Subject: Smart blind chain motor

Hello,

We sell roller blinds, and many customers now want to automate the ones they already have. We need a battery-powered smart chain motor that is fixed beside the window and pulls the blind's existing closed bead-chain loop, by phone or by keys on the unit. Buyers fit it themselves and must not cut the loop. We expect to sell 100,000 a year.

It must drive blinds of 4.5 kg, which is 44 N on the chain, at a rated output of 0.45 N m and at least 30 mm/s. It must hold the blind with the power off, stop within 5 mm of the set ends, and remember them after a flat battery. One charge should last a month at one 1.8 m raise and lower a day.

The chain has 4.5 mm beads at 6 mm pitch. We'll add other chains later, so the customer must be able to change over without tools. Loops are never quite the right length: allow 5 mm of adjustment each way after mounting.

Installed, it may be 52 mm wide, 185 mm tall and 46 mm off the wall, and weigh 320 g. Most buyers will use two 3.5 mm countersunk screws; some, on tiles, will want to stick it on.

Our range runs on 7.4 V nominal, and this unit should draw no more than 7.4 W in normal running. It must take our 8.4 V charger (3.5 x 1.35 mm plug) and our solar panel (11 V, 70 mA, 2.5 x 0.7 mm plug). Ratings are IP42 and -20 to 55 °C, with V-0 plastics for the enclosure.

The maker is a plastics moulder who also builds small gearmotors. His moulds may have two slides at most, and his benches use no liquid adhesives. We're aiming at a factory cost of $16, without charger and panel.

Regards,
Purchasing, window blinds

The designer's answer:

Sizes are in mm. Heights are measured from the foot, depths from the front face.

**1. What the chain asks for**

The running load is 44 N on the chain. A wheel with ten pockets at 6 pitch has a pitch radius of 3 / sin 18° = 9.7, so 44 N needs 0.43 N m. Eleven pockets would need 0.47 N m, over the rated 0.45. Ten is therefore the largest wheel allowed, and it moves 60 mm of chain per turn.

The second case is a stall. I limit the motor to 1.8 A, which gives about 0.9 N m, or 93 N on the chain. Shaft, case and bracket must survive that. The shaft does: 93 N x 9.3 / 21 mm³ = 41 MPa at the front bush, against some 240. Case, bracket and acetal teeth are still to be worked out.

**2. Fitting a motor into 46 mm of depth**

A brushed 370-size motor, 24.4 across and 30.8 long, has the power. Three places are possible.

- Behind the wheel: the head has 14.1 between deck and back cover. Even at the full 46, with the back cover moved out to the bracket, there would be only 23.
- Pointing at the wall with spur gears: motor, shaft and encoder are 39.8 long, and the 46 limit leaves 39.0 inside. A spur train would also need a brake.
- Lying across with a worm: motor, encoder and worm are 54.7 long, against about 45 inside the width limit.

So the motor stands lengthwise under the gearbox and drives a worm. The order from the top is wheel and gears, motor, then battery with the main board in front of it.

**3. Holding the blind without a brake**

A single-start worm drives a 30-tooth wheel, followed by two 16:40 spur stages: 30 x 2.5 x 2.5 = 187.5 to 1. The lead angle is atan(1.575 / 6π) = 4.8°, so the worm holds while friction stays above about 0.08. This saves a brake, which the price aim welcomes.

The price is efficiency. At a friction of 0.1 the worm gives about 0.44, and the whole train about 0.39.

| Axis | Needs | Has |
|---|---|---|
| Motor | 0.45 / (187.5 x 0.39) = 6.2 mN m | 6.5 mN m at 1 A |
| Chain wheel speed | 30 rpm | about 37 rpm at 7.4 V |
| Worm thrust | 0.08 N m / 7.5 mm = 11 N | a ball bearing for each direction |
| Output shaft, front bush | 44 x 22.5 / 13.2 = 75 N from the chain | 6 x 6 bush, 2.1 MPa |

The brass worm has its own bearings and takes its drive from a tang on the motor shaft, so no thrust reaches the motor's rotor.

**4. Gears at this price**

Hobbed steel gears would cost a cutting cycle each. The output and lay gears are pressed and sintered instead. The output gear's teeth carry 0.45 / 0.012 = 37.5 N, about 40 MPa at the root and 80 in a stall, against a fatigue strength of some 150, so it runs as sintered. The lay gear turns 2.5 times as fast and is hardened.

The worm wheel is moulded acetal with its pinion in one piece; only its helical teeth are hobbed.

The case and lid are die-cast zinc, since pressed-in bushes and pins would work loose in plastic under lasting load. Each has its shaft and pin seats reamed in one jig to a position of 0.045.

**5. Getting a closed loop onto the wheel**

The wheel sits in front of a deck set back 16, under a cover that slides off upward. The chain leaves at the top, so nothing has to be cut.

The acetal wheel slides onto a flat on the 6 mm shaft. Three crush ribs hold it lightly, and a ring on the cover, 0.7 in front of the hub, keeps it there. That makes wheels for other chains a change by hand. A sprung tongue with a 0.9 barb holds the cover.

**6. Taking up the loop**

Slotted screw holes are the usual answer, but they can't adjust a plate that is stuck down. Here the body slides down four hooks on a wall bracket, and a pawl clicks into a rack on the back cover: 6 up and 6 down, in steps of 2.

The chain pulls the body up against square flanks. Two teeth share 93 N over about 7.8 mm², which is 12 MPa. With its bending, sideways and toward the front, the pawl's leg bears about 33; ABS yields at some 40 when cool, so its creep and its strength at 55 °C must be worked out and tested. A push on a side tab frees the pawl. The pawl stands 12.3 off centre, and the taut strand may be 9.7 off on the other side, so a stall also pushes the hooks sideways with 93 x 22 / 41 = 50 N, and the lower pair outward with 93 x 26 / 41 = 59 N. Two side walls on the bracket stiffen them; their strength has yet to be calculated.

**7. A month on one charge**

A raise or lower of 1.8 m takes 49 s, if the chain moves as far as the blind. Two a day at 0.95 A use 26 mAh, so 1,000 mAh lasts about 38 days before standby.

Two round 18650 cells would bring the mass to about 330 g, over the limit. Two flat pouch cells weigh about 40 g with their protection board. Laid end to end they would make the body 217 tall, so they lie one behind the other.

**8. Electronics and wires**

The main board carries the Bluetooth controller, motor bridge, charger, three switches and the sockets for charger and panel. A fuse and a MOSFET guard the charger input; a diode guards the panel's.

Two Hall latches read a six-pole ring on the motor: 12 x 187.5 = 2,250 steps per wheel turn, or 0.03 mm of chain. The end positions and the last position are kept in flash memory.

Six wires run to the motor and three to the battery, all with keyed plugs. The battery lead is 90 long, so the back cover can lie beside the housing while it is plugged in. No wire crosses a moving joint.

**Making**

- Housing, covers, bracket and keys: injection moulded in V-0 ABS, 1.6 to 2.4 thick in the main skins, with two slides at most.
- Chain wheel and worm wheel: moulded acetal.
- Gear case and lid: die-cast zinc, drilled and reamed.
- Output and lay gears: sintered steel.
- Output shaft: turned and ground 303 stainless. Worm: turned brass.
- Main and Hall boards: FR4, etched and soldered.
- Tapes, pads and label: die cut and self-adhesive, which suits benches without liquid glue.
- Bought: motor, magnet, bearings, bushes, pins, shims, battery, switches, sockets, screws and, once it has passed its test, the adhesive for tiles. The machine screws have a dry locking patch.

**Assembly and service**

1. Solder the Hall board to the motor and press on the magnet. Press the bearings onto the worm.
2. Press bushes and pins into case, lid and lay gear. Slide in the worm and screw on the motor.
3. Slide the output gear and two shims onto the output shaft. Fit it, the worm wheel and the lay gear, grease them, and close the lid with four screws.
4. Lay the housing face down. Drop in the keys, then screw down the main board.
5. Stick in the motor pad and fix the gearbox with three screws.
6. Tape the battery into the back cover. Plug in motor and battery, add the cushion, and close the back with four screws.
7. Push on the wheel, slide on the cover and apply the label.
8. On site, fix the bracket to the wall. Slide the cover off, lay the chain on the wheel and close the cover. Offer the body to the bracket 16.5 above its middle place, and slide it down.

For a new battery, take the body off its bracket and undo the four back screws.

**Check against the brief**

| Target | Verdict |
|---|---|
| 44 N, 0.45 N m | To be tested: 46 N at 0.95 A by calculation, but at a worm friction of 0.12 the motor would need 6.9 mN m, over its 6.5 at 1 A. Worm or motor must then change |
| 30 mm/s | Met by calculation at 7.4 V: 37. To be tested on a low pack: about 32 at 6.6 V, before losses in bridge and wires |
| 7.4 V, 7.4 W | To be measured. The controller governs the chain wheel at 37 rpm, so at 0.45 N m the motor draws 7.4 x 0.95 = 7.0 W on a full pack too. This leaves 0.4 for the electronics, as long as the worm's friction is no higher than the assumed 0.1. At 40 rpm the motor alone would take 7.8 x 0.95 = 7.4 W |
| Holds unpowered | Missed, with a test to follow once it has a detent: the margin is thin, and below a friction of about 0.08, or with vibration, the worm could creep. A magnetic detent on the motor shaft must back it up, its torque, its room and its effect on the encoder to be worked out |
| Ends within 5 mm, remembered | Resolution met; repeatability and memory to be tested |
| A month per charge | To be tested: 38 days without standby |
| Existing loop, change without tools | Met as drawn: the closed loop goes on from the front, and cover and wheel pull off by hand, at a calculated 10 and 12 N |
| Adjustment of 5 each way | Met: 6 |
| 52 x 185 x 46 | Met as drawn: 46 x 167 x 41.1, with tab and tape; detent, clutch and seals must fit in what is left |
| 320 g | Met on an estimate of 280 g without detent, clutch and seals; to be weighed with them |
| Two wall screws | Met: holes of 3.8, sunk to 7.2 |
| Tape alone | Missed: 44 N on 2,200 mm² is 0.02 MPa in shear, with 0.05 of pull at the lower edge, and foam tape is commonly allowed only about 0.002 under lasting load. A unit that comes off leaves a child a slack loop, so the tape, loose in the box, only steadies the bracket for its screws. On tiles a two-part mounting adhesive takes its place, which sets without air. It is applied by the buyer; its grade must not crack ABS and has still to be tested under lasting load. It goes in the box only once it has passed, and until then the instructions allow screws only |
| Charger and panel | Plugs fit by diameter, but the bottom wall takes 2.3 of the charger plug's length, so its contact is to be tested; charging to be tested, above all from the weak panel |
| IP42 | Missed, with a test to follow once it is sealed: no gasket, and the chain slots are open. They admit the 1 mm wire of IP4X, so the room behind the wheel and the openings below it for the cover's tongue and lips must be sealed off and the wheel's bay drained, both still to be worked out and at some cost. The indicator's hole is 0.8, since one of 1 would admit the wire too |
| -20 to 55 °C | To be tested; it charges only from 0 to 45 °C |
| V-0 enclosure | To be confirmed: the ABS grade must be rated V-0 at 1 mm, the thinnest skin |
| Two slides, no liquid adhesive | Met: two at most, for the back cover's rails and the chain wheel's groove; tapes and pads are self-adhesive |
| $16 | Not costed; served by the worm in place of a brake, sintered gears, moulded worm wheel and straight-pull bracket mould, but detent, clutch, seals and the adhesive for tiles come on top. All must be costed at 100,000 a year before release |

One more hazard is still open. A hard pull on the chain by hand works against the locked acetal worm wheel, so a label warns against it. Stripped teeth would drop the blind, so a slip clutch on the output shaft must yield above the stall's 0.9 N m but below what the teeth bear, which has to be worked out. It takes room, and the ends must be set again after a slip. The model below still lacks the clutch, the detent and the seals with their drain, and must not be released without them.

design.py (build123d, millimetres) builds the pieces and their assembly, and ends with product, the parts list, where each made piece names the folder of its shop programs. Its other words: bodies: what moves as one, the first standing still; joins: how the copies of a body hold; joints: a tree, each at 0 in the pose drawn; after: joints that move first; holds_by: the pair that keeps a setting, or hand, or load; couples: gears, screws, belts and cables; followers: pushed along until they touch; cables: drawn only; order: each copy with the way it comes from, and how far; show: about six seconds of the product at work; stands: false if it is held, hung or bolted down; mounted: what a wall, door or bench holds; comes_out: pulls right out; limbs: a latch, tab or flap that bends as part of its piece; yearly: how many are made in a year; spec: the ratings, loads, sizes and flows of such a product; drives: what moves each axis; tools: tool points with their payload; tolerances: datums, sizes and fits that matter, by piece. Part 1 of 2:

FILE: design.py
import functools
import math

from build123d import *


# Bead-chain blind drive: a worm and two spur stages turn a chain wheel under a sliding cover.
# The shell and the gearbox are built face down, as they lie on the bench: X across as seen from behind,
# Y the height, Z the depth behind the front face. UPRIGHT stands them up.
UPRIGHT = Location(Plane((0, 0, 0), x_dir=(-1, 0, 0), z_dir=(0, 1, 0)))
SIDES = (-1, 1)

# Housing
HEIGHT, WIDTH, DEPTH = 167, 43, 37.5
RADIUS = WIDTH / 2
AXIS = HEIGHT - RADIUS  # height of the output shaft
RIM = 35  # depth of the side walls
WALL = 1.8
DRAFT, RIB_DRAFT, SHUT_DRAFT = 0.6, 1, 3.5  # skins, ribs, and faces where steel shuts on steel
EDGE_R, DECK_EDGE_R, STEP_R = 3, 1, 2
DECK, LEDGE, STEP = 16, 7.5, 120  # depth of the deck and of the ledge; height of the step between them
SEAM, SEAM_LOW, SEAM_HALF, SEAM_GAP = 111, 105.5, 18, 0.25
CHANNEL_HALF, CHANNEL_DEPTH = 9, 1
KEY_HEIGHTS = (52, 21)
LED_HEIGHT, LED_HOLE = sum(KEY_HEIGHTS) / 2, 0.8  # the hole keeps out the 1 mm wire of IP4X
LIGHT_TUBE, LIGHT_BORE, LIGHT_END = 4.8, 2.4, 10
FOOT_RECESS, FOOT_RIM, FOOT_CHAMFER = 0.7, 2.2, 0.9
FLOOR = 2.5  # inner face of the bottom wall at the rim
PORT_X, PORT_DEPTH, CHARGE_PORT, SENSOR_PORT = 10.5, 9, 4, 5.2
RAIL_IN, RAIL_WEB, RAIL_OUT, RAIL_TOP, RAIL_UNDER = 15.9, 17.2, 19.35, 4.2, 5.5
RAIL_FROM, RAIL_TO = 111.6, 117.9
REST_HALF, REST_FROM, REST_TO, REST_TOP = 4.5, 116, 119, 4.6  # the rib under the cover's grip
BACKING_X, BACKING_T, BACKING_TO, BACKING_PLAY = 5.2, 1.4, 110, 0.05  # two ribs behind the cover's lower edge
STEP_CHAMFER, SLIDE_IN = 0.8, 1  # lead-ins for what a hand slides on
PLAY = 0.2  # between moulded faces that slide
LEAD_IN = 0.3  # chamfer at the mouth of a close fit

# Wheel cover
COVER_R, COVER_T, COVER_EDGE_R = 20.7, 2, 1.8
SKIRT_IN, SKIRT_TOP = 19.3, 120.2
TABS = ((122.6, 136.7), (138.2, 146.8))  # break-off tabs on each side, from and to
TAB_T, TAB_END, TAB_R, TOP_TAB_W = 1.5, 15.7, 1.5, 12.5
NOTCH_W, NOTCH_DEPTH = 1, 0.8  # the tabs break along it
GRIP_TOP, GRIP_PITCH, GRIP_W, GRIP_DEPTH = 121, 2, 1, 0.4
GRIP_ROWS = ((0, 17.5), (3.5, 17.5), (5.5, 17.5), (5.5, 17.5), (5.5, 17.5), (0, 14.5), (0, 9), (0, 5))  # inner and outer end of each groove
ARROW_TIP, ARROW_HALF, ARROW_HEAD, ARROW_STEM = 119.8, 3, 2.4, 1.6
TONGUE_W, TONGUE_T, TONGUE_TIP, TONGUE_ROOT, TONGUE_NOSE = 6, 1.2, 96.4, 111, 0.3
BARB, BARB_AT, BARB_LAND, BARB_RAMP = 0.9, 98, 0.2, 50  # it lets go at about 10 N
LIP_FRONT, LIP_BACK, LIP_CHAMFER = RAIL_UNDER + 0.15, LEDGE - 0.1, 0.6
KEEPER_BORE, KEEPER_END = 6.6, 3.5

# Keys
KEY_D, KEY_FACE, KEY_TOP_T, KEY_FLANGE, KEY_FLANGE_T, KEY_ARROW = 10.4, 0.2, 1.4, 12.4, 1, 3.5
KEY_SEAT = CHANNEL_DEPTH + WALL
KEY_LUG_W, KEY_LUG_R, KEY_STEM, COLLAR_H = 2, 7.5, 2.4, 2
SET_W, SET_T, SET_FACE = 6.8, 3.2, 0.1
SET_FLANGE, SET_FLANGE_T = 1, 1
KEY_PLAY, SWITCH_TRAVEL = 0.3, 0.25  # the play takes up the tolerances of key, post and switch

# Back cover and wall bracket
BACK_T, BACK_OUT = 1.6, 33.5
BACK_IN, BACK_R = BACK_OUT - BACK_T, 19.5
SPINE_HALF, SPINE_FROM, SPINE_TO, BLISTER_R, BLISTER_TOP = 15.1, 63, 129, 8.5, 36.4
SPINE_MOUTH = 0.8  # chamfer that clears the motor's can
TRACKS, TRACK_L, TRACK_OUT, TRACK_STOP = (66, 107), 22, 17.1, 2  # the rails for the bracket
WELL_R, WELL_WALL, WELL_FLOOR = 2.65, 1.2, 2  # sunk screw seats
RIB_T, RIB_IN, RIB_TO, RIB_DEEP, RIB_LOW, END_RIB_H = 1.2, 18.1, 118, 11, 6, 9.5
BRACKET_HALF, BRACKET_FROM, BRACKET_TO, BRACKET_T = 19.2, 47, 131, 2.4
BRACKET_IN, HOOK_FRONT, HOOK_BACK = DEPTH + PLAY, BACK_OUT + 0.3, DEPTH - BACK_T - PLAY
BRACKET_OUT = BRACKET_IN + BRACKET_T
TAKE_UP, OVERRUN, HOOK_L, HOOK_CHAMFER = 6, 0.5, 14, 0.7  # the ratchet sets the body so far above or below its middle place
HOOKS = [start + TRACK_L - TAKE_UP - OVERRUN - HOOK_L for start in TRACKS]
WINDOW_OUT, HOOK_TIE = TRACK_OUT + 0.5, 5  # outer edge of the hooks' windows; the side walls run on so far past the outer hooks
HOOK_ON = TRACK_L - TAKE_UP + OVERRUN  # so far above its middle place the body is offered to the bracket
RATCHET_PITCH, RATCHET_DEPTH, RATCHET_LAND, RATCHET_PLAY, RACK_ROOT, RACK_OUT = 2, 1.2, 0.3, 0.15, 13, 14.6
PAWL_AT, PAWL_TEETH, PAWL_T, PAWL_RIB, PAWL_TAB, PAWL_TAB_W = 22, 2, 3, 8.5, 24.5, 12
PAWL_OUT = RACK_ROOT - RATCHET_DEPTH - PLAY
WALL_MIDDLE, WALL_PITCH, WALL_HOLE, WALL_SINK = (BRACKET_FROM + BRACKET_TO) / 2, 64, 3.8, 7.2  # for 3.5 countersunk wood screws
WALL_HOLES = [WALL_MIDDLE + side * WALL_PITCH / 2 for side in SIDES]
UP_ARROW = 12

# Screws and their posts: X, Y and the depth of the post's top
TAPPING_D, TAPPING_L, TAPPING_PILOT, TAPPING_CLEAR, POST_D = 2.6, 8, 2.1, 2.9, 5.1
SCREW_D, SCREW_L, SCREW_PITCH, SCREW_CLEAR = 2.5, 6, 0.45, 2.9
BOARD_FACE, BOARD_T = 12.6, 1.2
BOARD_BACK = BOARD_FACE + BOARD_T
BOARD_SCREWS = [(side * 14.5, height) for height in (20, 55) for side in SIDES]
BACK_POSTS = [(side * 16.6, height, top) for height, top in ((7, 14), (137.1, 26)) for side in SIDES]

# Gear train: worm 30 to 1, then twice 40 to 16. Its X and Y are measured from the output shaft.
MODULE, PINION_TEETH, GEAR_TEETH, SHIFT = 0.6, 16, 40, 0.3
WORM_MODULE, WORM_TEETH, WORM_PITCH_D, WORM_LEAD, WORM_HELIX = 0.5, 30, 6, 1.575, 4.8
PRESSURE_ANGLE, METAL_BACKLASH, ACETAL_BACKLASH, WORM_BACKLASH = 20, 0.04, 0.08, 0.05
CENTRES = MODULE * (PINION_TEETH + GEAR_TEETH) / 2
WORM_CENTRES = 10.55
MOTOR_X, MOTOR_DEPTH = 6, 22
LAY_AT = (0, -CENTRES)
WORM_WHEEL_AT = (MOTOR_X - WORM_CENTRES, -CENTRES - math.sqrt(CENTRES**2 - (MOTOR_X - WORM_CENTRES) ** 2))
PINS = (LAY_AT, WORM_WHEEL_AT)
PIN_D, PIN_L, PIN_PRESS, PIN_SLIP, WORM_WHEEL_BORE = 3, 16, 2.98, 3.1, 3.1  # the lid's holes take up the position of both hole patterns
LAY_BUSH_D, LAY_BUSH_OD, LAY_BUSH_L = 3.03, 5, 8
GEAR_FRONT, GEAR_MID, GEAR_BACK = 21.4, 26.5, 30  # faces of the spur gears
GEAR_GAP, GEAR_RECESS, WORM_WHEEL_W = 0.6, 14.2, 4

# Worm and its two ball bearings, MR84 at the motor and flanged MF63 at the tip: bore, outside, width, and the outside of the inner ring
HUB_BEARING, TIP_BEARING, TIP_FLANGE = (4, 8, 3, 5), (3, 6, 2.5, 3.9), (7.2, 0.6)
BEARING_PRESS, WORM_PLAY = 0.005, 0.2  # the journals are k5
WORM_HUB, WORM_HUB_L, WORM_NECK, WORM_NECK_L, WORM_CHAMFER, WORM_LEAD_IN = 4.6, 5.2, 3.8, 1.2, 0.5, 0.3
TANG_T, TANG_L, TANG_SLOT, TANG_SLOT_L = 1.5, 2.4, 1.6, 2.4  # the motor's shaft drives the worm by a tang, which passes no thrust

# Gear case and lid
CASE_FACE, CASE_SPLIT, LID_FLANGE, LID_IN, LID_OUT = 18, 24.5, 26.3, 30.4, 31.7
CASE_WALL, CASE_FLOOR, CAST_DRAFT, CORE_DRAFT, CAST_R = 1.2, 1.4, 1.2, 2, 0.5
GEAR_ROOM, WORM_WHEEL_ROOM, PINION_ROOM, WORM_ROOM, WORM_ROOM_END = 13, 8.7, 6.1, 4.25, -27.5
PEDESTAL_R, PEDESTAL_T, TIP_SEAT_RUN_OUT, TIP_LEAD_IN = 4, 2.1, 2.4, 0.15  # carries the worm's tip
MOTOR_FACE, FLANGE_T, FLANGE_HALF, FLANGE_REACH = -44.7, 3.3, 5.9, 11.8
EAR_W, PIN_BOSS, BUSH_WALL, SEAT_POSITION = 5, 6, 1.4, 0.045
WORM_ROOM_START = MOTOR_FACE + FLANGE_T + 2.3  # the lid ends short of the motor screw's head
LID_SCREWS = ((-12.4, 11.2), (12.4, 11.2), (-14, -39), (13.3, -36.5))
MOUNTS = ((0, 16.9), (-16.5, -23), (16.5, -23))

# Output shaft, bushes and shims
SHAFT_D, SHAFT_TIP, SHAFT_CHAMFER, SHAFT_FLAT, FLAT_END, RING_D = 6, 4, 0.4, 5, 15.2, 14
RUNNING, COLLAR_D, COLLAR_T = 0.03, 7.6, 0.8
GEAR_BORE, GEAR_FLAT, GEAR_HUB = 5, 4.3, 8  # a D-bore drives the shaft
FRONT_BUSH_OD, FRONT_BUSH_L, REAR_BUSH_D, REAR_BUSH_OD, REAR_BUSH_L, REAR_FLANGE, SHIM_T = 10, 6, 3, 6, 4, (9, 1.5), 0.5
BUSH_PRESS, FLANGE_CHAMFER = 0.03, 0.5  # the bushes are s7 in H7 seats, and go in on a stepped mandrel that sizes their bores
END_PLAY = 0.2  # on each side of the shaft and of each gear
COLLAR_FRONT = DECK + FRONT_BUSH_L + END_PLAY + SHIM_T
HUB_FRONT, WEB_BACK = COLLAR_FRONT + COLLAR_T, GEAR_MID - GEAR_GAP
LID_PAD = GEAR_BACK + END_PLAY
HUB_BACK = LID_PAD - END_PLAY - SHIM_T
REAR_SEAT, SHAFT_END = LID_PAD + REAR_FLANGE[1], LID_PAD + REAR_BUSH_L
PINION_FRONT, PIN_SEAT = GEAR_FRONT - END_PLAY, GEAR_FRONT - 2 * END_PLAY
CORED, SIZING = 0.5, 0.2  # stock in a cast or moulded bore for the reamer, and in a sintered one for the grinder

# Chain wheel, for a bead chain 4.5 x 6
POCKETS, BEAD_D, BEAD_PITCH, CORD_GROOVE, POCKET_D, TOOTH_TIP = 10, 4.5, 6, 1.6, 4.6, 11.1
WHEEL_L, WHEEL_W, WHEEL_HUB, WHEEL_WEB, WHEEL_RIM, WHEEL_LAND, WHEEL_PLAY = 11, 8.4, 9, 2, 6.1, 5.6, 0.1
CRUSH_RIB, CRUSH_RIB_L, CRUSH_RAMP, CRUSH = 0.8, 1.5, 4, 0.025  # three ribs in the bore hold the wheel with about 12 N
CHAIN_R = BEAD_PITCH / 2 / math.sin(math.pi / POCKETS)
GROOVE_R = CHAIN_R * math.cos(math.pi / POCKETS) - CORD_GROOVE / 2  # clear of the cord, which runs straight from bead to bead

# Motor of size 370, ordered with a rear shaft for the encoder, a tang on its 2.3 shaft, and a boss as wide as the worm's bearing
MOTOR_D, MOTOR_L, MOTOR_CAP, MOTOR_BOSS_H, MOTOR_BOSS_RECESS, MOTOR_REAR_BOSS = 24.4, 30.8, 3, 2, (6.4, 0.5), 6
MOTOR_SHAFT, MOTOR_SHAFT_L, MOTOR_SCREWS, MOTOR_TAGS, MOTOR_PILOT = 2.3, 4.2, 8.5, 8, HUB_BEARING[1]
MAGNET_D, MAGNET_BORE, MAGNET_T, MAGNET_GAP = 13, 2.28, 2, 1.8  # pressed on until the punch meets the shaft's end
MOTOR_PAD, MOTOR_PAD_T, MOTOR_PAD_AT, MOTOR_PAD_SEAT = (12, 12), 2, 82, 8.3
WORM_LIFT = MOTOR_BOSS_H + WORM_PLAY
WORM_SHOULDER = WORM_ROOM_END - TIP_FLANGE[1] - MOTOR_FACE - WORM_LIFT
WORM_END, WORM_L = WORM_SHOULDER - WORM_NECK_L, WORM_SHOULDER + TIP_BEARING[2]

# Boards. They are built as seen from their parts side; the main board's Y is the height.
BOARD_HALF, BOARD_FROM, BOARD_TO, BOARD_NOTCH = 18, 3.2, 68, (13.7, 10.6)
JACK_AT, JACK_FRONT, JACK_PINS, JACK_SIDE_PIN, JACK_SLOT = 13.8, 10.8, (0, -5), (3.3, -2.5), (2, 0.8)
SENSOR_NOSE = 2.2  # the sensor jack reaches through the bottom wall; the charge jack stands behind it
SWITCH_H, SIDE_SWITCH_REACH, SIDE_SWITCH_PINS, SIDE_SWITCH_LEGS = 7, 3.85, 4.5, (7, 2.5)
PLUG_PITCH, PLUG_GRIP, SOCKET_HOLE = 2, 0.04, 0.75  # JST PH
MOTOR_SOCKET_AT, MOTOR_WAYS, BATTERY_SOCKET_AT, BATTERY_WAYS = (10.5, 65), 6, (8, 45), 3
HALL_R, HALL_T, HALL_BORE, HALL_TONGUE, TAG_SLOT = 11.5, 1, 6.4, (25, 7), (2.4, 0.8)
HALL_WIRES, HALL_WIRE_HOLE = [(13.5 + PLUG_PITCH * i, 3) for i in range(MOTOR_WAYS)], 0.8

# Battery of two cells 503450, pads and label
CELL_W, CELL_L, CELL_T, CELL_FROM, CELL_ROOM, GUARD_W, GUARD_L, GUARD_T = 34, 50, 5.2, 11.6, 0.5, 23, 4.5, 5
TAPE_T, BATTERY_TAPE, CUSHION, CUSHION_T, CUSHION_AT = 1, (28, 40), (14, 24), 9.5, (4.5, 44)  # the cushion is squeezed by 30 %
WALL_TAPE = (28, 80)
WALL_TAPE_HOLES = [((0, y - WALL_MIDDLE), WALL_HOLE) for y in WALL_HOLES]
PACK_BACK = BACK_IN - TAPE_T
PACK_FRONT = PACK_BACK - 2 * CELL_T
LABEL, LABEL_T, LABEL_AT, PAD_CORNER = (26, 24), 0.1, (17.3, 93), 1

STANDING = (Align.CENTER, Align.CENTER, Align.MIN)
HANGING = (Align.CENTER, Align.CENTER, Align.MAX)


def slope(degrees):
    return math.tan(math.radians(degrees))


def polar(radius, angle):
    return radius * math.cos(angle), radius * math.sin(angle)


def depth(z):
    return Plane.XY.offset(z)


def floor_at(z):
    """Height of the bottom wall's drafted inner face."""
    return FLOOR + (RIM - z) * slope(DRAFT)


def flange_at(z):
    """Thickness of the drafted motor flange."""
    return FLANGE_T - abs(z - CASE_SPLIT) * slope(DRAFT)


def tapered(sketch, start, end, draft):
    """A sketch extruded from one depth to another, narrowing on the way."""
    prism = extrude(sketch, abs(end - start), taper=draft, mode=Mode.PRIVATE)
    return Pos(Z=start) * (prism if end > start else prism.mirror(Plane.XY))


def peg(at, diameter, start, end, draft=0):
    """A round boss or core pin that narrows from its start."""
    with BuildSketch() as section:
        with Locations(at):
            Circle(diameter / 2)
    return tapered(section.sketch, start, end, draft)


def seat(at, diameter, mouth, end, stock=0, lead_in=LEAD_IN):
    """A close-fitting hole with a lead-in at its mouth."""
    lead = mouth + math.copysign(lead_in, end - mouth)
    return peg(at, diameter - stock, mouth, end) + peg(at, diameter + 2 * lead_in, mouth, lead, 45)


def patch(x0, x1, y0, y1, corner=0):
    with BuildSketch() as outline:
        with Locations(((x0 + x1) / 2, (y0 + y1) / 2)):
            Rectangle(abs(x1 - x0), abs(y1 - y0))
        if corner:
            fillet(outline.vertices(), corner)
    return outline.sketch


def outline_of(*corners):
    """A polygon that faces +Z, whichever way round its corners are given."""
    area = sum(x0 * y1 - x1 * y0 for (x0, y0), (x1, y1) in zip(corners, corners[1:] + corners[:1]))
    with BuildSketch() as outline:
        Polygon(*(corners if area > 0 else corners[::-1]), align=None)
    return outline.sketch


def across(x0, x1, *corners):
    """A section of heights and depths that runs across between two values of X."""
    return extrude(Plane.YZ.offset(min(x0, x1)) * outline_of(*corners), abs(x1 - x0), mode=Mode.PRIVATE)


def lengthwise(y0, y1, *corners):
    """A section of widths and depths that runs up between two heights."""
    return extrude(Plane.XZ.offset(-y1) * outline_of(*corners), y1 - y0, mode=Mode.PRIVATE)


def arch(radius, bottom, centre=AXIS):
    with BuildSketch() as outline:
        with BuildLine():
            Polyline((-radius, centre), (-radius, bottom), (radius, bottom), (radius, centre))
            ThreePointArc((radius, centre), (0, centre + radius), (-radius, centre))
        make_face()
    return outline.sketch


def above_seam(lower):
    """All that lies above the cover's seam, once this is moved down."""
    sag = SEAM - SEAM_LOW
    radius = (SEAM_HALF**2 + sag**2) / (2 * sag)
    with BuildSketch() as region:
        with Locations((0, SEAM_LOW + radius)):
            Circle(radius + lower)
        add(patch(-WIDTH, WIDTH, SEAM - lower, HEIGHT + 10))
        fillet([v for v in region.vertices() if abs(v.X) < RADIUS and v.Y < STEP], 4 - lower)
    return region.sketch


@functools.cache
def shell_body(inset):
    """The housing's skin, or with an inset of one wall the room inside it."""
    with BuildPart() as body:
        add(tapered(arch(RADIUS - inset, FLOOR if inset else -EDGE_R), RIM, inset, DRAFT))
        fillet(body.faces().sort_by(Axis.Z)[0].edges().sort_by(Axis.Y)[1:], EDGE_R - inset)
        add(tapered(above_seam(inset), 0, LEDGE + inset, DRAFT), mode=Mode.SUBTRACT)
        add(tapered(patch(-WIDTH, WIDTH, STEP - inset, HEIGHT + 10), 0, DECK + inset, DRAFT), mode=Mode.SUBTRACT)
        deck = body.faces().filter_by_position(Axis.Z, DECK + inset - 0.01, DECK + inset + 0.01).filter_by(Plane.XY)[0]
        fillet(deck.edges().sort_by(Axis.Y)[0], STEP_R + inset / 2)
        if not inset:
            fillet(body.edges().filter_by(GeomType.CIRCLE).filter_by_position(Axis.Z, DECK - 0.01, DECK + 0.01).sort_by(Axis.Y)[-1], DECK_EDGE_R)
            split(bisect_by=Plane.XZ, keep=Keep.BOTTOM)
            chamfer(body.faces().sort_by(Axis.Y)[0].edges().sort_by(Axis.Z)[:-1], FOOT_CHAMFER)
        channel = arch(CHANNEL_HALF + inset / 2, -10, KEY_HEIGHTS[0])
        add(tapered(channel, inset, inset + CHANNEL_DEPTH, 45), mode=Mode.SUBTRACT)
    return body.part


def foot_recess():
    """A shallow field with sloping sides, open to the back. Its rim follows the drafted side walls."""
    with BuildSketch() as field:
        with Locations((0, FOOT_RIM)):
            Trapezoid(WIDTH - 2 * FOOT_RIM, DEPTH, 90 + DRAFT, align=(Align.CENTER, Align.MIN))
        fillet(field.vertices().group_by(Axis.Y)[0], EDGE_R / 2)
    return Plane.XZ * tapered(field.sketch, 0, -FOOT_RECESS, 45)


def ports():
    with BuildSketch(Plane.XZ) as holes:
        with Locations((PORT_X, PORT_DEPTH)):
            Circle(CHARGE_PORT / 2)
        with Locations((-PORT_X, PORT_DEPTH)):
            Circle(SENSOR_PORT / 2)
        with Locations((0, PORT_DEPTH)):
            SlotOverall(SET_W + 2 * PLAY, SET_T + 2 * PLAY)
    return extrude(holes.sketch, -floor_at(0) - 0.1, mode=Mode.PRIVATE)


def rail_core(side, top=RAIL_UNDER):
    """The window behind a rail's lip."""
    return tapered(patch(side * RAIL_WEB, side * RAIL_OUT, RAIL_FROM, RAIL_TO), LEDGE + WALL + 0.1, top, SHUT_DRAFT)


def tongue_way():
    """The opening in the seam's wall, with a lead-in behind the front wall."""
    half = TONGUE_W / 2 + 0.8
    way = tapered(patch(-half, half, SEAM_LOW - 4, SEAM_LOW + 1), LEDGE + WALL + 0.1, WALL, SHUT_DRAFT)
    half = TONGUE_W / 2 + 0.3
    return way + across(-half, half, (SEAM_LOW - SLIDE_IN, WALL), (SEAM_LOW + 0.3, WALL - STEP_CHAMFER), (SEAM_LOW + 0.3, WALL))


def tongue_catch():
    half, floor = TONGUE_W / 2 + 1.2, COVER_T - BARB - 0.1
    end = BARB_AT + BARB_LAND + 0.1 + (WALL - floor) / slope(BARB_RAMP)
    return tapered(patch(-half, half, TONGUE_TIP, end), WALL, floor, 90 - BARB_RAMP)


def wall_post(x, y, foot, top):
    """A screw post that is joined fully to the nearest wall."""
    outward = math.degrees(math.atan2(max(y - AXIS, 0), x))
    reach = RADIUS - WALL / 2 - math.hypot(x, max(y - AXIS, 0))
    width = POST_D + 2 * (top - foot) * slope(DRAFT)
    with BuildSketch() as outline:
        with Locations(Location((x, y), outward)):
            Circle(width / 2)
            Rectangle(reach, width, align=(Align.MIN, Align.CENTER))
    return tapered(outline.sketch, foot, top, DRAFT)


@functools.cache
def make_housing():
    posts = [(x, y, WALL if y < STEP else DECK + WALL, top) for x, y, top in BACK_POSTS]
    posts += [(x, AXIS + y, DECK + WALL, CASE_SPLIT) for x, y in MOUNTS]
    with BuildPart() as housing:
        add(shell_body(0))
        add(shell_body(WALL), mode=Mode.SUBTRACT)

        # Bottom: a recessed face with two ports and the set key; the side walls stand proud behind it
        add(foot_recess(), mode=Mode.SUBTRACT)
        add(ports(), mode=Mode.SUBTRACT)
        add(tapered(patch(WALL - RADIUS, RADIUS - WALL, -5, 5), RIM, BACK_OUT, DRAFT), mode=Mode.SUBTRACT)

        # Key collars; a notch in each takes the key's lug
        for height, way in zip(KEY_HEIGHTS, (1, -1)):
            add(peg((0, height), KEY_FLANGE + 3.2, WALL, KEY_SEAT + COLLAR_H, RIB_DRAFT))
            with BuildSketch(depth(KEY_SEAT)):
                with Locations((0, height)):
                    Circle(KEY_FLANGE / 2 + 0.3)
                with Locations((0, height + way * KEY_LUG_R)):
                    Rectangle(KEY_LUG_W + 2 * PLAY, 3)
            extrude(amount=COLLAR_H, mode=Mode.SUBTRACT)
            add(peg((0, height), KEY_D + 2 * PLAY, 0, KEY_SEAT), mode=Mode.SUBTRACT)
        add(peg((0, AXIS), RING_D + 2 * PLAY, DECK, DECK + WALL), mode=Mode.SUBTRACT)

        # A white tube brings the indicator's light to its hole
        add(peg((0, LED_HEIGHT), LIGHT_TUBE, WALL, LIGHT_END, RIB_DRAFT))
        add(peg((0, LED_HEIGHT), LIGHT_BORE, LIGHT_END, KEY_SEAT, RIB_DRAFT), mode=Mode.SUBTRACT)
        add(peg((0, LED_HEIGHT), LED_HOLE, 0, KEY_SEAT), mode=Mode.SUBTRACT)

        # Ledge: two rails with lips, the rest under the grip, and the way and catch for the cover's tongue
        for side in SIDES:
            add(tapered(patch(side * RAIL_IN, side * (RAIL_WEB + 0.4), SEAM - 1, REST_TO), LEDGE, RAIL_TOP, RIB_DRAFT))
            add(rail_core(side, RAIL_TOP))
            add(rail_core(side), mode=Mode.SUBTRACT)
            corner = outline_of((side * RAIL_OUT, RAIL_TO - 2 * SLIDE_IN), (side * RAIL_OUT, RAIL_TO), (side * (RAIL_OUT - 1.4 * SLIDE_IN), RAIL_TO))
            add(tapered(corner, RAIL_TOP, RAIL_UNDER, 0), mode=Mode.SUBTRACT)
        add(tapered(patch(-REST_HALF, REST_HALF, REST_FROM, REST_TO, 0.8), LEDGE, REST_TOP, RIB_DRAFT))
        add(tapered(patch(1.3 - REST_HALF, REST_HALF - 1.3, REST_FROM - 1, REST_TO - 1.3), REST_TOP, LEDGE, RIB_DRAFT), mode=Mode.SUBTRACT)
        add(tongue_way(), mode=Mode.SUBTRACT)
        add(tongue_catch(), mode=Mode.SUBTRACT)
        add(across(-RADIUS, RADIUS, (STEP - STEP_CHAMFER, LEDGE), (STEP + 1, LEDGE), (STEP + 1, LEDGE + STEP_CHAMFER + 1)), mode=Mode.SUBTRACT)

        # Ribs beside the tongue back the cover's lower edge, so that the cover can't rock its barb out of the catch
        top = COVER_T + BACKING_PLAY
        for side in SIDES:
            inner, outer = side * (BACKING_X - BACKING_T / 2), side * (BACKING_X + BACKING_T / 2)
            ramp = across(inner, outer, (BACKING_TO - 1.5 * SLIDE_IN, top), (BACKING_TO, top), (BACKING_TO, top + SLIDE_IN))
            add(tapered(patch(inner, outer, SEAM_LOW - 0.5, BACKING_TO), LEDGE, top, DRAFT) - ramp)

        # Screw posts for the back cover, the gearbox and the board
        for x, y, foot, top in posts:
            add(wall_post(x, y, foot - (0.1 if y < STEP else 0.8), top))
        for x, y in BOARD_SCREWS:
            add(peg((x, y), POST_D + 0.3, WALL, BOARD_FACE, DRAFT))
            add(tapered(patch(x, math.copysign(RADIUS - 1.2, x), y - 0.6, y + 0.6), WALL - 0.1, BOARD_FACE - 2, DRAFT))
            posts.append((x, y, WALL, BOARD_FACE))
        for x, y, foot, top in posts:
            add(peg((x, y), TAPPING_PILOT, top, foot, DRAFT), mode=Mode.SUBTRACT)
            add(peg((x, y), TAPPING_PILOT + 2 * LEAD_IN, top, top - 2 * LEAD_IN, 45), mode=Mode.SUBTRACT)

        # Ribs under the motor pad
        for y in (MOTOR_PAD_AT - 4, MOTOR_PAD_AT, MOTOR_PAD_AT + 4):
            add(tapered(patch(MOTOR_X - 7, MOTOR_X + 7, y - 0.65, y + 0.65), WALL, MOTOR_PAD_SEAT, DRAFT))
    return housing.part


def cover_section():
    """The cover's lower part, seen from below: it runs flush with the housing."""
    half, end = RADIUS - (RIM - EDGE_R) * slope(DRAFT), LIP_BACK
    lean = (end - EDGE_R) * slope(RIB_DRAFT)
    with BuildSketch(Plane.XZ) as section:
        with BuildLine():
            Line((0, 0), (half - EDGE_R, 0))
            RadiusArc((half - EDGE_R, 0), (half, EDGE_R), -EDGE_R)
            Polyline((half, EDGE_R), (half - lean, end), (SKIRT_IN + lean, end), (SKIRT_IN, COVER_T), (0, COVER_T))
            mirror(about=Plane.YZ)
        make_face()
    return section.sketch


@functools.cache
def make_wheel_cover():
    with BuildPart() as cover:
        # Lower part with its skirts, and the lips that run under the housing's rails
        extrude(cover_section(), -(SKIRT_TOP + STEP_R))
        nose, heel = SEAM + SEAM_GAP + 0.1, RAIL_TO - 0.4
        for side in SIDES:
            add(across(side * (RAIL_WEB + 0.6), side * (SKIRT_IN + 1), (nose, LIP_FRONT + LIP_CHAMFER), (nose + SLIDE_IN, LIP_FRONT), (heel, LIP_FRONT),
                       (heel, LIP_BACK), (nose + SLIDE_IN, LIP_BACK), (nose, LIP_BACK - LIP_CHAMFER)))
        add(tapered(above_seam(-SEAM_GAP), 0, LEDGE, DRAFT), mode=Mode.INTERSECT)
        with BuildSketch(Plane.YZ) as notch:
            Polygon((SKIRT_TOP, COVER_T), (HEIGHT, COVER_T), (HEIGHT, DECK), (SKIRT_TOP - 0.4, DECK), align=None)
            fillet(notch.vertices().group_by(Axis.Y)[0].sort_by(Axis.X)[0], STEP_R - 0.2)
        extrude(amount=RADIUS, both=True, mode=Mode.SUBTRACT)

        # Round-topped plate over the wheel
        plate = tapered(arch(COVER_R, SKIRT_TOP), COVER_T, 0, 0)
        add(plate.fillet(COVER_EDGE_R, plate.faces().sort_by(Axis.Z)[0].edges().sort_by(Axis.Y)[1:]))

        # Break-off tabs, those at the sides with a notch along their roots; the chain leaves between the side tabs and the top tab
        for side in SIDES:
            for start, end in TABS:
                tab = tapered(patch(side * (COVER_R - TAB_T), side * COVER_R, start, end) & arch(COVER_R, SKIRT_TOP), COVER_T, TAB_END, DRAFT)
                add(tab.fillet(TAB_R, tab.edges().filter_by(Axis.X).group_by(Axis.Z)[-1]))
            inner = COVER_R - TAB_T
            add(tapered(patch(side * (inner - NOTCH_W), side * inner, TABS[0][0], TABS[-1][1]), COVER_T, COVER_T - NOTCH_DEPTH, 0), mode=Mode.SUBTRACT)
        with BuildSketch(depth(COVER_T)):
            with Locations((0, AXIS)):
                Circle(COVER_R)
                Circle(COVER_R - TAB_T, mode=Mode.SUBTRACT)
                Rectangle(TOP_TAB_W, RADIUS, align=(Align.CENTER, Align.MIN), mode=Mode.INTERSECT)
        extrude(amount=TAB_END - COVER_T, taper=DRAFT)

        # A ring in front of the hub keeps the wheel on its shaft
        add(peg((0, AXIS), WHEEL_HUB, COVER_T, KEEPER_END, RIB_DRAFT))
        add(peg((0, AXIS), KEEPER_BORE, KEEPER_END, COVER_T, RIB_DRAFT), mode=Mode.SUBTRACT)

        # Snap tongue, with a lead-in all round its tip
        back, crest, half = COVER_T + TONGUE_T, COVER_T - BARB, TONGUE_W / 2
        tongue = across(-half, half, (TONGUE_TIP, COVER_T + TONGUE_NOSE), (BARB_AT, crest), (BARB_AT + BARB_LAND, crest), (BARB_AT + BARB_LAND + BARB / slope(BARB_RAMP), COVER_T),
                        (TONGUE_ROOT, COVER_T), (TONGUE_ROOT - 2, back), (BARB_AT + 2, back), (TONGUE_TIP, back - TONGUE_NOSE))
        corners = [outline_of((side * half, TONGUE_TIP + 1.4 * SLIDE_IN), (side * half, TONGUE_TIP), (side * (half - SLIDE_IN), TONGUE_TIP)) for side in SIDES]
        add(tongue - [tapered(corner, crest, back, 0) for corner in corners])

        # Grip grooves round the arrow that shows the way off
        with BuildSketch():
            for row, (inner, outer) in enumerate(GRIP_ROWS):
                with Locations(*[(side * (inner + outer) / 2, GRIP_TOP - row * GRIP_PITCH) for side in (SIDES if inner else (0,))]):
                    SlotOverall(outer - inner if inner else 2 * outer, GRIP_W)
        extrude(amount=GRIP_DEPTH, taper=35, mode=Mode.SUBTRACT)
        with BuildSketch():
            barbs, stem = ARROW_TIP - ARROW_HEAD, ARROW_HALF / 2
            Polygon((0, ARROW_TIP), (-ARROW_HALF, barbs), (-stem, barbs), (-stem, barbs - ARROW_STEM), (stem, barbs - ARROW_STEM), (stem, barbs), (ARROW_HALF, barbs), align=None)
        extrude(amount=GRIP_DEPTH, mode=Mode.SUBTRACT)
    return cover.part


@functools.cache
def make_arrow_key():
    flange_back = KEY_SEAT + KEY_FLANGE_T
    with BuildPart() as key:
        add(peg((0, 0), KEY_D, KEY_SEAT, KEY_FACE, RIB_DRAFT))
        fillet(key.edges().sort_by(Axis.Z)[0], 0.5)
        with BuildSketch(depth(KEY_SEAT)):
            Circle(KEY_FLANGE / 2)
            Rectangle(KEY_LUG_W, KEY_LUG_R, align=(Align.CENTER, Align.MIN))
        extrude(amount=KEY_FLANGE_T)
        add(peg((0, 0), KEY_D - 2.4, flange_back, KEY_FACE + KEY_TOP_T, 2), mode=Mode.SUBTRACT)
        add(peg((0, 0), KEY_STEM, KEY_FACE + KEY_TOP_T, BOARD_FACE - SWITCH_H - KEY_PLAY, 2))  # presses the switch
        with BuildSketch(depth(KEY_FACE)):
            RegularPolygon(KEY_ARROW / math.sqrt(3), 3, rotation=90)
        extrude(amount=GRIP_DEPTH, taper=30, mode=Mode.SUBTRACT)
    return key.part


@functools.cache
def make_set_key():
    """Z runs inward from the bottom face."""
    shoulder = floor_at(PORT_DEPTH)
    with BuildPart() as key:
        with BuildSketch(depth(SET_FACE)):
            SlotOverall(SET_W, SET_T)
        extrude(amount=shoulder - SET_FACE)
        fillet(key.edges().group_by(Axis.Z)[0], 0.5)
        with BuildSketch(depth(shoulder)):
            SlotOverall(SET_W + 2 * SET_FLANGE, SET_T + 2 * SET_FLANGE)
        extrude(amount=SET_FLANGE_T)
    return key.part


def well_outline(x, y, radius):
    """A screw well of the back cover, open toward the side wall."""
    with BuildSketch() as outline:
        with Locations(Location((x, y), 0 if x > 0 else 180)):
            Circle(radius)
            Rectangle(6, 2 * radius, align=(Align.MIN, Align.CENTER))
    return outline.sketch


def well_core(x, y, top):
    floor = top + WELL_FLOOR
    return tapered(well_outline(x, y, WELL_R + (BACK_OUT - floor) * slope(DRAFT)), BACK_OUT, floor, DRAFT)


def spine(inset):
    with BuildPart() as body:
        add(tapered(patch(inset - SPINE_HALF, SPINE_HALF - inset, SPINE_FROM + inset, SPINE_TO + 3 - inset, 3 - inset), BACK_IN, DEPTH - inset, RIB_DRAFT))
        if not inset:
            chamfer(body.faces().sort_by(Axis.Z)[-1].edges(), SLIDE_IN)
        add(tapered(arch(BLISTER_R - inset, SPINE_TO - 5), BACK_IN, BLISTER_TOP - inset, RIB_DRAFT))
        if inset:
            half = SPINE_HALF - inset + SPINE_MOUTH
            add(tapered(patch(-half, half, SPINE_FROM + 4, AXIS + MOTOR_FACE + 2), BACK_IN, BACK_IN + 2 * SPINE_MOUTH, 45))
    return body.part


def rack_outline():
    """Saw teeth that face the middle: their upper flanks are square and take the chain's pull."""
    tip, first = RACK_ROOT - RATCHET_DEPTH, PAWL_AT - TAKE_UP
    flanks = [first + k * RATCHET_PITCH for k in range(2 * TAKE_UP // RATCHET_PITCH + PAWL_TEETH)]
    corners = [(RACK_OUT, first - 3), (RACK_ROOT + 0.6, first - 3)]
    for y in flanks:
        corners += [(tip, y - RATCHET_LAND), (tip, y), (RACK_ROOT, y), (RACK_ROOT, y + RATCHET_LAND)]
    return outline_of(*corners[:-2], (RACK_OUT, flanks[-1]))


@functools.cache
def make_back_cover():
    """Closes the housing from behind"""
    bottom = floor_at(BACK_IN) + PLAY
    with BuildPart() as cover:
        # Two side ribs carry the chain's moment from the spine to the lower screws; they are deep beside the battery and low beside the motor
        start = BACK_POSTS[0][1] + WELL_R + WELL_WALL / 2
        for side in SIDES:
            add(tapered(patch(side * RIB_IN, side * (RIB_IN + RIB_T), start, RIB_TO), BACK_IN, BACK_IN - RIB_DEEP, DRAFT))
        with BuildSketch(Plane.YZ):
            Polygon((SPINE_FROM, BACK_IN - RIB_DEEP), (RIB_TO, BACK_IN - RIB_DEEP), (RIB_TO, BACK_IN - 1), (RIB_TO - RIB_LOW, BACK_IN - RIB_LOW),
                    (SPINE_FROM + RIB_DEEP - RIB_LOW, BACK_IN - RIB_LOW), align=None)
        extrude(amount=RADIUS, both=True, mode=Mode.SUBTRACT)

        # Screw wells, trimmed to the room between the side walls
        for x, y, top in BACK_POSTS:
            add(tapered(well_outline(x, y, WELL_R + WELL_WALL + (BACK_IN - top) * slope(DRAFT)), BACK_IN, top, DRAFT))
        add(tapered(arch(BACK_R, bottom), BACK_IN, 0, DRAFT), mode=Mode.INTERSECT)
        add(tapered(arch(BACK_R, bottom), BACK_IN, BACK_OUT, RIB_DRAFT))

        # Hollow spine over the motor and the rear bush; the bracket's rails, which lead in at their lower ends; their stops; the ratchet's rack
        add(spine(0))
        add(spine(BACK_T), mode=Mode.SUBTRACT)
        under = DEPTH - BACK_T
        for side in SIDES:
            root, edge = side * (SPINE_HALF - 1.3), side * TRACK_OUT
            for start in TRACKS:
                end = start + TRACK_L
                plan = outline_of((root, start), (edge - side * SLIDE_IN, start), (edge, start + 1.5 * SLIDE_IN), (edge, end), (root, end))
                ramp = across(root, edge, (start, under), (start + 1.5 * SLIDE_IN, under), (start, under + HOOK_CHAMFER))
                add(tapered(plan, under, DEPTH, RIB_DRAFT) - ramp)
            stop = TRACKS[1] + TRACK_L
            add(tapered(patch(root, edge + side * 0.1, stop - 0.1, stop + TRACK_STOP), BACK_OUT, DEPTH, DRAFT))
        add(tapered(rack_outline(), BACK_OUT, DEPTH, DRAFT))
        for x, y, top in BACK_POSTS:
            add(well_core(x, y, top), mode=Mode.SUBTRACT)
            add(peg((x, y), TAPPING_CLEAR, top, top + WELL_FLOOR), mode=Mode.SUBTRACT)

        # End of the battery's bay, which keeps the cells from the motor's plug and magnet
        top = CELL_FROM + CELL_L + CELL_ROOM
        add(tapered(patch(-SPINE_HALF, SPINE_HALF, top, top + RIB_T), BACK_IN, BACK_IN - END_RIB_H, DRAFT))
    return cover.part


def hook_window(side, start, end):
    return tapered(patch(side * (SPINE_HALF - 0.15), side * WINDOW_OUT, start - 0.3, start + HOOK_L + 0.3), BRACKET_OUT, end, SHUT_DRAFT)


def hook_core(side, start):
    """The window behind a lip of the bracket, and the lead-in at the lip's upper end."""
    end = start + HOOK_L + 0.1
    ramp = across(0, side * RADIUS, (end - 1.5 * SLIDE_IN, HOOK_BACK), (end, HOOK_BACK - HOOK_CHAMFER), (end, HOOK_BACK))
    return hook_window(side, start, HOOK_BACK) + (ramp & hook_window(side, start, HOOK_FRONT))


def pawl_outline():
    """A leg that hangs from the plate. The chain's pull loads it end-on, beside its middle, and so bends it into the rack."""
    inner, tip, first = PAWL_OUT - PAWL_T, RACK_ROOT - RATCHET_PLAY, PAWL_AT + RATCHET_PLAY
    corners = [(PAWL_OUT, BRACKET_FROM + PAWL_RIB), (inner, BRACKET_FROM + PAWL_RIB), (inner, first)]
    for y in (first + k * RATCHET_PITCH for k in range(PAWL_TEETH)):
        corners += [(tip, y), (tip, y + RATCHET_LAND), (PAWL_OUT, y + RATCHET_PITCH - RATCHET_LAND), (PAWL_OUT, y + RATCHET_PITCH)]
    return outline_of(*corners[:-1])


@functools.cache
def make_wall_bracket():
    """With the chain on its wheel, the body slides down into the hooks, and the pawl keeps the loop taut; a push on the tab frees it"""
    with BuildPart() as bracket:
        add(tapered(patch(-BRACKET_HALF - 0.1, BRACKET_HALF + 0.1, BRACKET_FROM, BRACKET_TO, 3), BRACKET_OUT, BRACKET_IN, RIB_DRAFT))

        # Two side walls tie the hooks to the plate past their windows; they end below the lips' chamfers, and clear the rails
        for side in SIDES:
            wall = patch(side * WINDOW_OUT, side * BRACKET_HALF, HOOKS[0] - HOOK_TIE, HOOKS[1] + HOOK_L + HOOK_TIE)
            add(tapered(wall, BRACKET_IN, HOOK_FRONT + SLIDE_IN, RIB_DRAFT))

        # Four hooks; their chamfered lips centre the spine as it comes between them
        for side in SIDES:
            for start in HOOKS:
                add(tapered(patch(side * TRACK_OUT, side * BRACKET_HALF, start, start + HOOK_L), BRACKET_IN, HOOK_FRONT, RIB_DRAFT))
                add(hook_window(side, start, HOOK_FRONT))
                add(hook_core(side, start), mode=Mode.SUBTRACT)
                add(lengthwise(start - 1, start + HOOK_L + 1, (side * SPINE_HALF, HOOK_FRONT), (side * (SPINE_HALF + SLIDE_IN), HOOK_FRONT),
                               (side * SPINE_HALF, HOOK_FRONT + SLIDE_IN)), mode=Mode.SUBTRACT)

        # Pawl with its tab, which stands out at the left; on a bracket that is upside down, the pawl keeps the spine out of the hooks
        add(tapered(pawl_outline(), BRACKET_OUT, HOOK_FRONT, DRAFT))
        middle = PAWL_AT + RATCHET_PITCH
        add(tapered(patch(PAWL_OUT - PAWL_T - 0.5, PAWL_TAB, middle - PAWL_TAB_W / 2, middle + PAWL_TAB_W / 2, 2), BRACKET_OUT, BRACKET_IN, RIB_DRAFT))

        # Screw holes, and an arrow that points up
        with Locations(*[Location((0, y, BRACKET_IN), (180, 0, 0)) for y in WALL_HOLES]):
            CounterSinkHole(WALL_HOLE / 2, WALL_SINK / 2, counter_sink_angle=90)
        with BuildSketch(depth(BRACKET_IN)):
            with Locations((0, WALL_MIDDLE)):
                RegularPolygon(UP_ARROW / math.sqrt(3), 3, rotation=90)
        extrude(amount=GRIP_DEPTH, taper=30, mode=Mode.SUBTRACT)
    return bracket.part


@functools.cache
def gear_outline(module, teeth, shift, backlash, helix=0):
    """Involute teeth with rounded roots; the first tooth points along X."""
    angle, lean = math.radians(PRESSURE_ANGLE), math.cos(math.radians(helix))
    pitch, across = module * teeth / 2 / lean, math.atan(math.tan(angle) / lean)
    base, tip, root = pitch * math.cos(across), pitch + module * (1 + shift), pitch - module * (1.25 - shift)
    start, step = max(base, root + 0.25 * module), 2 * math.pi / teeth

    def half(radius):
        roll = math.acos(base / radius)
        return (math.pi / 2 + 2 * shift * math.tan(angle)) / teeth - backlash / (2 * pitch) + math.tan(across) - across - math.tan(roll) + roll

    radii = [start + (tip - start) * (k / 4) ** 1.5 for k in range(5)]
    with BuildSketch() as outline:
        with BuildLine():
            for middle in (k * step for k in range(teeth)):
                Spline([polar(r, middle - half(r)) for r in radii])
                Line(polar(tip, middle - half(tip)), polar(tip, middle + half(tip)))
                Spline([polar(r, middle + half(r)) for r in reversed(radii)])
                ThreePointArc(polar(start, middle + half(start)), polar(root, middle + step / 2), polar(start, middle + step - half(start)))
        make_face()
    return outline.sketch


def d_section(diameter, over_flat):
    """A round section with one flat, which faces Y."""
    with BuildSketch() as section:
        Circle(diameter / 2)
        add(patch(-diameter, diameter, over_flat - diameter / 2, diameter), mode=Mode.SUBTRACT)
    return section.sketch


@functools.cache
def make_output_gear():
    """Recessed round the front bush. It slides onto the shaft's flat, and lies between the collar and the rear shim"""
    with BuildPart() as gear:
        add(tapered(gear_outline(MODULE, GEAR_TEETH, -SHIFT, METAL_BACKLASH), GEAR_FRONT, WEB_BACK, 0))
        add(peg((0, 0), GEAR_HUB, WEB_BACK, HUB_BACK - RUNNING))
        add(peg((0, 0), GEAR_RECESS, GEAR_FRONT, HUB_FRONT, 10), mode=Mode.SUBTRACT)
        add(tapered(d_section(GEAR_BORE, GEAR_FLAT), GEAR_FRONT, HUB_BACK, 0), mode=Mode.SUBTRACT)
        chamfer(gear.faces().filter_by(Plane.XY).sort_by(Axis.Z)[1].inner_wires()[0].edges(), LEAD_IN)
    return gear.part


@functools.cache
def make_lay_gear(stock=0):
    """Pinion in front, gear behind"""
    with BuildPart() as gear:
        add(tapered(gear_outline(MODULE, PINION_TEETH, SHIFT, METAL_BACKLASH), PINION_FRONT, GEAR_MID, 0))
        add(tapered(gear_outline(MODULE, GEAR_TEETH, -SHIFT, METAL_BACKLASH), GEAR_MID, GEAR_BACK, 0))
        add(seat((0, 0), LAY_BUSH_OD, GEAR_BACK, PINION_FRONT, stock), mode=Mode.SUBTRACT)
    return gear.part


WORM_WHEEL_R = WORM_MODULE * WORM_TEETH / 2 / math.cos(math.radians(WORM_HELIX))


@functools.cache
def make_worm_wheel(machined=True):
    """Right-hand helical wheel in front, pinion behind"""
    front, back = MOTOR_DEPTH - WORM_WHEEL_W / 2, MOTOR_DEPTH + WORM_WHEEL_W / 2
    twist = math.degrees(WORM_WHEEL_W / 2 * slope(WORM_HELIX) / WORM_WHEEL_R)
    teeth = gear_outline(WORM_MODULE, WORM_TEETH, 0, WORM_BACKLASH, WORM_HELIX)
    with BuildPart() as wheel:
        if machined:
            loft([(Pos(Z=front) * Rot(Z=-twist) * teeth).face(), (Pos(Z=back) * Rot(Z=twist) * teeth).face()], ruled=True)
        else:
            add(peg((0, 0), 2 * (WORM_WHEEL_R + WORM_MODULE), back, front, DRAFT))
        add(tapered(gear_outline(MODULE, PINION_TEETH, SHIFT, ACETAL_BACKLASH), back, GEAR_BACK, 0))
        add(peg((0, 0), 2 * WORM_WHEEL_R - 4.4, front, PINION_FRONT, 10), mode=Mode.SUBTRACT)
        bore = seat((0, 0), WORM_WHEEL_BORE, PINION_FRONT, GEAR_BACK) if machined else peg((0, 0), WORM_WHEEL_BORE - CORED, PINION_FRONT, GEAR_BACK, DRAFT)
        add(bore, mode=Mode.SUBTRACT)
    return wheel.part


WORM_TIP_R, WORM_ROOT_R = WORM_PITCH_D / 2 + WORM_MODULE, WORM_PITCH_D / 2 - 1.25 * WORM_MODULE
WORM_START = WORM_HUB_L - WORM_LEAD


def worm_gap(radius):
    """Half the width of the worm's groove."""
    return WORM_LEAD / 4 + (radius - WORM_PITCH_D / 2) * slope(PRESSURE_ANGLE)

@functools.cache
def make_worm():
    """Single start, right hand; its lead angle of 4.8 degrees holds the blind while friction stays above about 0.08"""
    over = WORM_TIP_R + 0.1
    narrow, wide = worm_gap(WORM_ROOT_R), worm_gap(over)
    with BuildSketch(Plane.XZ) as groove:
        Polygon((WORM_ROOT_R, -narrow), (over, -wide), (over, wide), (WORM_ROOT_R, narrow), align=None)
    turn = sweep(groove.sketch, Helix(WORM_LEAD, WORM_LEAD, WORM_PITCH_D / 2), is_frenet=True)
    hub, tip = (HUB_BEARING[0] + BEARING_PRESS) / 2, (TIP_BEARING[0] + BEARING_PRESS) / 2
    with BuildPart() as worm:
        with BuildSketch(Plane.XZ):
            Polygon((0, 0), (hub - WORM_LEAD_IN, 0), (hub, WORM_LEAD_IN), (hub, HUB_BEARING[2]), (WORM_HUB / 2, HUB_BEARING[2]), (WORM_HUB / 2, WORM_HUB_L),
                    (WORM_TIP_R, WORM_HUB_L), (WORM_TIP_R, WORM_END - WORM_CHAMFER), (WORM_TIP_R - WORM_CHAMFER, WORM_END), (WORM_NECK / 2, WORM_END),
                    (WORM_NECK / 2, WORM_SHOULDER), (tip, WORM_SHOULDER), (tip, WORM_L - WORM_LEAD_IN), (tip - WORM_LEAD_IN, WORM_L), (0, WORM_L), align=None)
        revolve(axis=Axis.Z)
        for k in range(math.ceil((WORM_END - WORM_START) / WORM_LEAD) + 1):
            add(Pos(Z=WORM_START + k * WORM_LEAD) * turn, mode=Mode.SUBTRACT)
        Box(WORM_HUB, TANG_SLOT, TANG_SLOT_L, align=STANDING, mode=Mode.SUBTRACT)
    return worm.part


@functools.cache
def make_output_shaft():
    """Z is the depth, so that its shoulders have the gearbox's sizes. Both flats face Y."""
    front, collar, gear, rear = (SHAFT_D - RUNNING) / 2, COLLAR_D / 2, (GEAR_BORE - RUNNING) / 2, (REAR_BUSH_D - RUNNING) / 2
    with BuildPart() as shaft:
        with BuildSketch(Plane.XZ):
            Polygon((0, SHAFT_TIP), (front - SHAFT_CHAMFER, SHAFT_TIP), (front, SHAFT_TIP + SHAFT_CHAMFER), (front, COLLAR_FRONT), (collar, COLLAR_FRONT),
                    (collar, HUB_FRONT), (gear, HUB_FRONT), (gear, HUB_BACK - LEAD_IN), (gear - LEAD_IN, HUB_BACK), (rear, HUB_BACK),
                    (rear, SHAFT_END - SHAFT_CHAMFER), (rear - SHAFT_CHAMFER, SHAFT_END), (0, SHAFT_END), align=None)
        revolve(axis=Axis.Z)
        add(tapered(patch(-SHAFT_D, SHAFT_D, SHAFT_FLAT - SHAFT_D / 2, SHAFT_D), 0, FLAT_END, 0), mode=Mode.SUBTRACT)
        add(tapered(patch(-SHAFT_D, SHAFT_D, GEAR_FLAT - GEAR_BORE / 2 - RUNNING / 2, SHAFT_D), HUB_FRONT, SHAFT_END, 0), mode=Mode.SUBTRACT)
    return shaft.part


def sprocket_outline():
    """Each flank is an arc about the next pocket, so that a bead swings in and out about its seated neighbour."""
    with BuildSketch() as tooth:
        Circle(TOOTH_TIP)
        for angle in (0, 2 * math.pi / POCKETS):
            with Locations(polar(CHAIN_R, angle)):
                Circle(BEAD_PITCH - BEAD_D / 2, mode=Mode.INTERSECT)
    with BuildSketch() as outline:
        RegularPolygon(CHAIN_R, POCKETS)
        with PolarLocations(0, POCKETS):
            add(tooth.sketch)
        with PolarLocations(CHAIN_R, POCKETS):
            Circle(POCKET_D / 2, mode=Mode.SUBTRACT)
    return outline.sketch


@functools.cache
def make_chain_wheel():
    """Pockets for the beads, a groove for the cord between them, and a D-bore that slides on by hand; the same either way round"""
    journal, flat = (SHAFT_D - RUNNING) / 2, SHAFT_FLAT - SHAFT_D / 2
    bore = d_section(2 * journal + WHEEL_PLAY, journal + flat + WHEEL_PLAY)
    with BuildPart() as wheel:
        extrude(sprocket_outline(), WHEEL_W / 2)
        add(peg((0, 0), 2 * WHEEL_RIM, WHEEL_W / 2, WHEEL_WEB / 2, RIB_DRAFT), mode=Mode.SUBTRACT)
        add(peg((0, 0), WHEEL_HUB, 0, WHEEL_L / 2, RIB_DRAFT))
        with BuildSketch():
            Rectangle(2 * WHEEL_RIM + 1, 1.2, rotation=45)
            Rectangle(2 * WHEEL_RIM + 1, 1.2, rotation=-45)
        extrude(amount=WHEEL_W / 2 - 0.5)
        with BuildSketch():
            Circle(TOOTH_TIP + 1)
            Circle(GROOVE_R, mode=Mode.SUBTRACT)
        extrude(amount=CORD_GROOVE / 2, mode=Mode.SUBTRACT)
        extrude(bore, WHEEL_LAND / 2, mode=Mode.SUBTRACT)
        add(tapered(bore, WHEEL_LAND / 2, WHEEL_L / 2, -DRAFT), mode=Mode.SUBTRACT)
        chamfer(wheel.faces().sort_by(Axis.Z)[-1].inner_wires()[0].edges(), 0.4)
        for radius, angle in ((flat, 90), (journal, 210), (journal, 330)):
            add(peg(polar(radius - CRUSH + CRUSH_RIB / 2, math.radians(angle)), CRUSH_RIB, 0, CRUSH_RIB_L, CRUSH_RAMP))
        mirror(about=Plane.XY)
    return wheel.part


def gear_room(grow, dome=False):
    """Outline of the room round the gears; under the lid's dome the worm wheel shows only its pinion."""
    with BuildSketch() as room:
        with Locations((0, 0), LAY_AT):
            Circle(GEAR_ROOM + grow)
        with Locations(WORM_WHEEL_AT):
            Circle((PINION_ROOM if dome else WORM_WHEEL_ROOM) + grow)
        if not dome:
            add(patch(MOTOR_X - WORM_ROOM - grow, MOTOR_X + WORM_ROOM + grow, WORM_ROOM_START - 3 * grow, -CENTRES))
        fillet([v for v in room.vertices() if WORM_ROOM_START + 1 < v.Y < 0], 2.2 - grow)
    return room.sketch


def ear(x, y):
    """A screw's lug, which runs into the nearest part of the gearbox's wall."""
    rooms = {(0, 0): GEAR_ROOM, LAY_AT: GEAR_ROOM, WORM_WHEEL_AT: WORM_WHEEL_ROOM, (MOTOR_X, min(y, WORM_ROOM_END)): WORM_ROOM}
    towards = min(rooms, key=lambda centre: math.dist(centre, (x, y)) - rooms[centre])
    way = math.degrees(math.atan2(towards[1] - y, towards[0] - x))
    return Location((x, y), way) * patch(-EAR_W / 2, EAR_W + 1, -EAR_W / 2, EAR_W / 2, 1.6)


WORM_AXIS = Plane((MOTOR_X, 0, MOTOR_DEPTH), x_dir=(1, 0, 0), z_dir=(0, 1, 0))


def worm_tunnel(grow):
    tunnel = peg((0, 0), 2 * (WORM_ROOM - 0.1 + grow), WORM_ROOM_START - 3 * grow, WORM_ROOM_END + grow)
    return WORM_AXIS * (tunnel.fillet(grow, tunnel.edges().group_by(Axis.Z)[-1]) if grow else tunnel)


def pedestal():
    """A round-topped wall across the tunnel's end, tied to the side of the case."""
    floor, inner, wall = CASE_FACE + CASE_FLOOR / 2, MOTOR_X - PEDESTAL_R, MOTOR_X + WORM_ROOM + CASE_WALL / 2
    end, lean = WORM_ROOM_END + PEDESTAL_T, 2 * PEDESTAL_R * slope(CORE_DRAFT)
    with BuildPart() as post:
        add(WORM_AXIS * peg((0, 0), 2 * PEDESTAL_R, WORM_ROOM_END, end))
        split(bisect_by=depth(floor), keep=Keep.TOP)
        add(lengthwise(WORM_ROOM_END, end, (inner - 0.15, floor), (wall, floor), (wall, CASE_SPLIT), (MOTOR_X, CASE_SPLIT), (inner, MOTOR_DEPTH + 0.1)))
        top = MOTOR_DEPTH + PEDESTAL_R
        add(across(0, RADIUS, (WORM_ROOM_END, floor), (end, floor), (end - lean, top), (WORM_ROOM_END + (top - floor) * slope(DRAFT), top)), mode=Mode.INTERSECT)
    return post.part
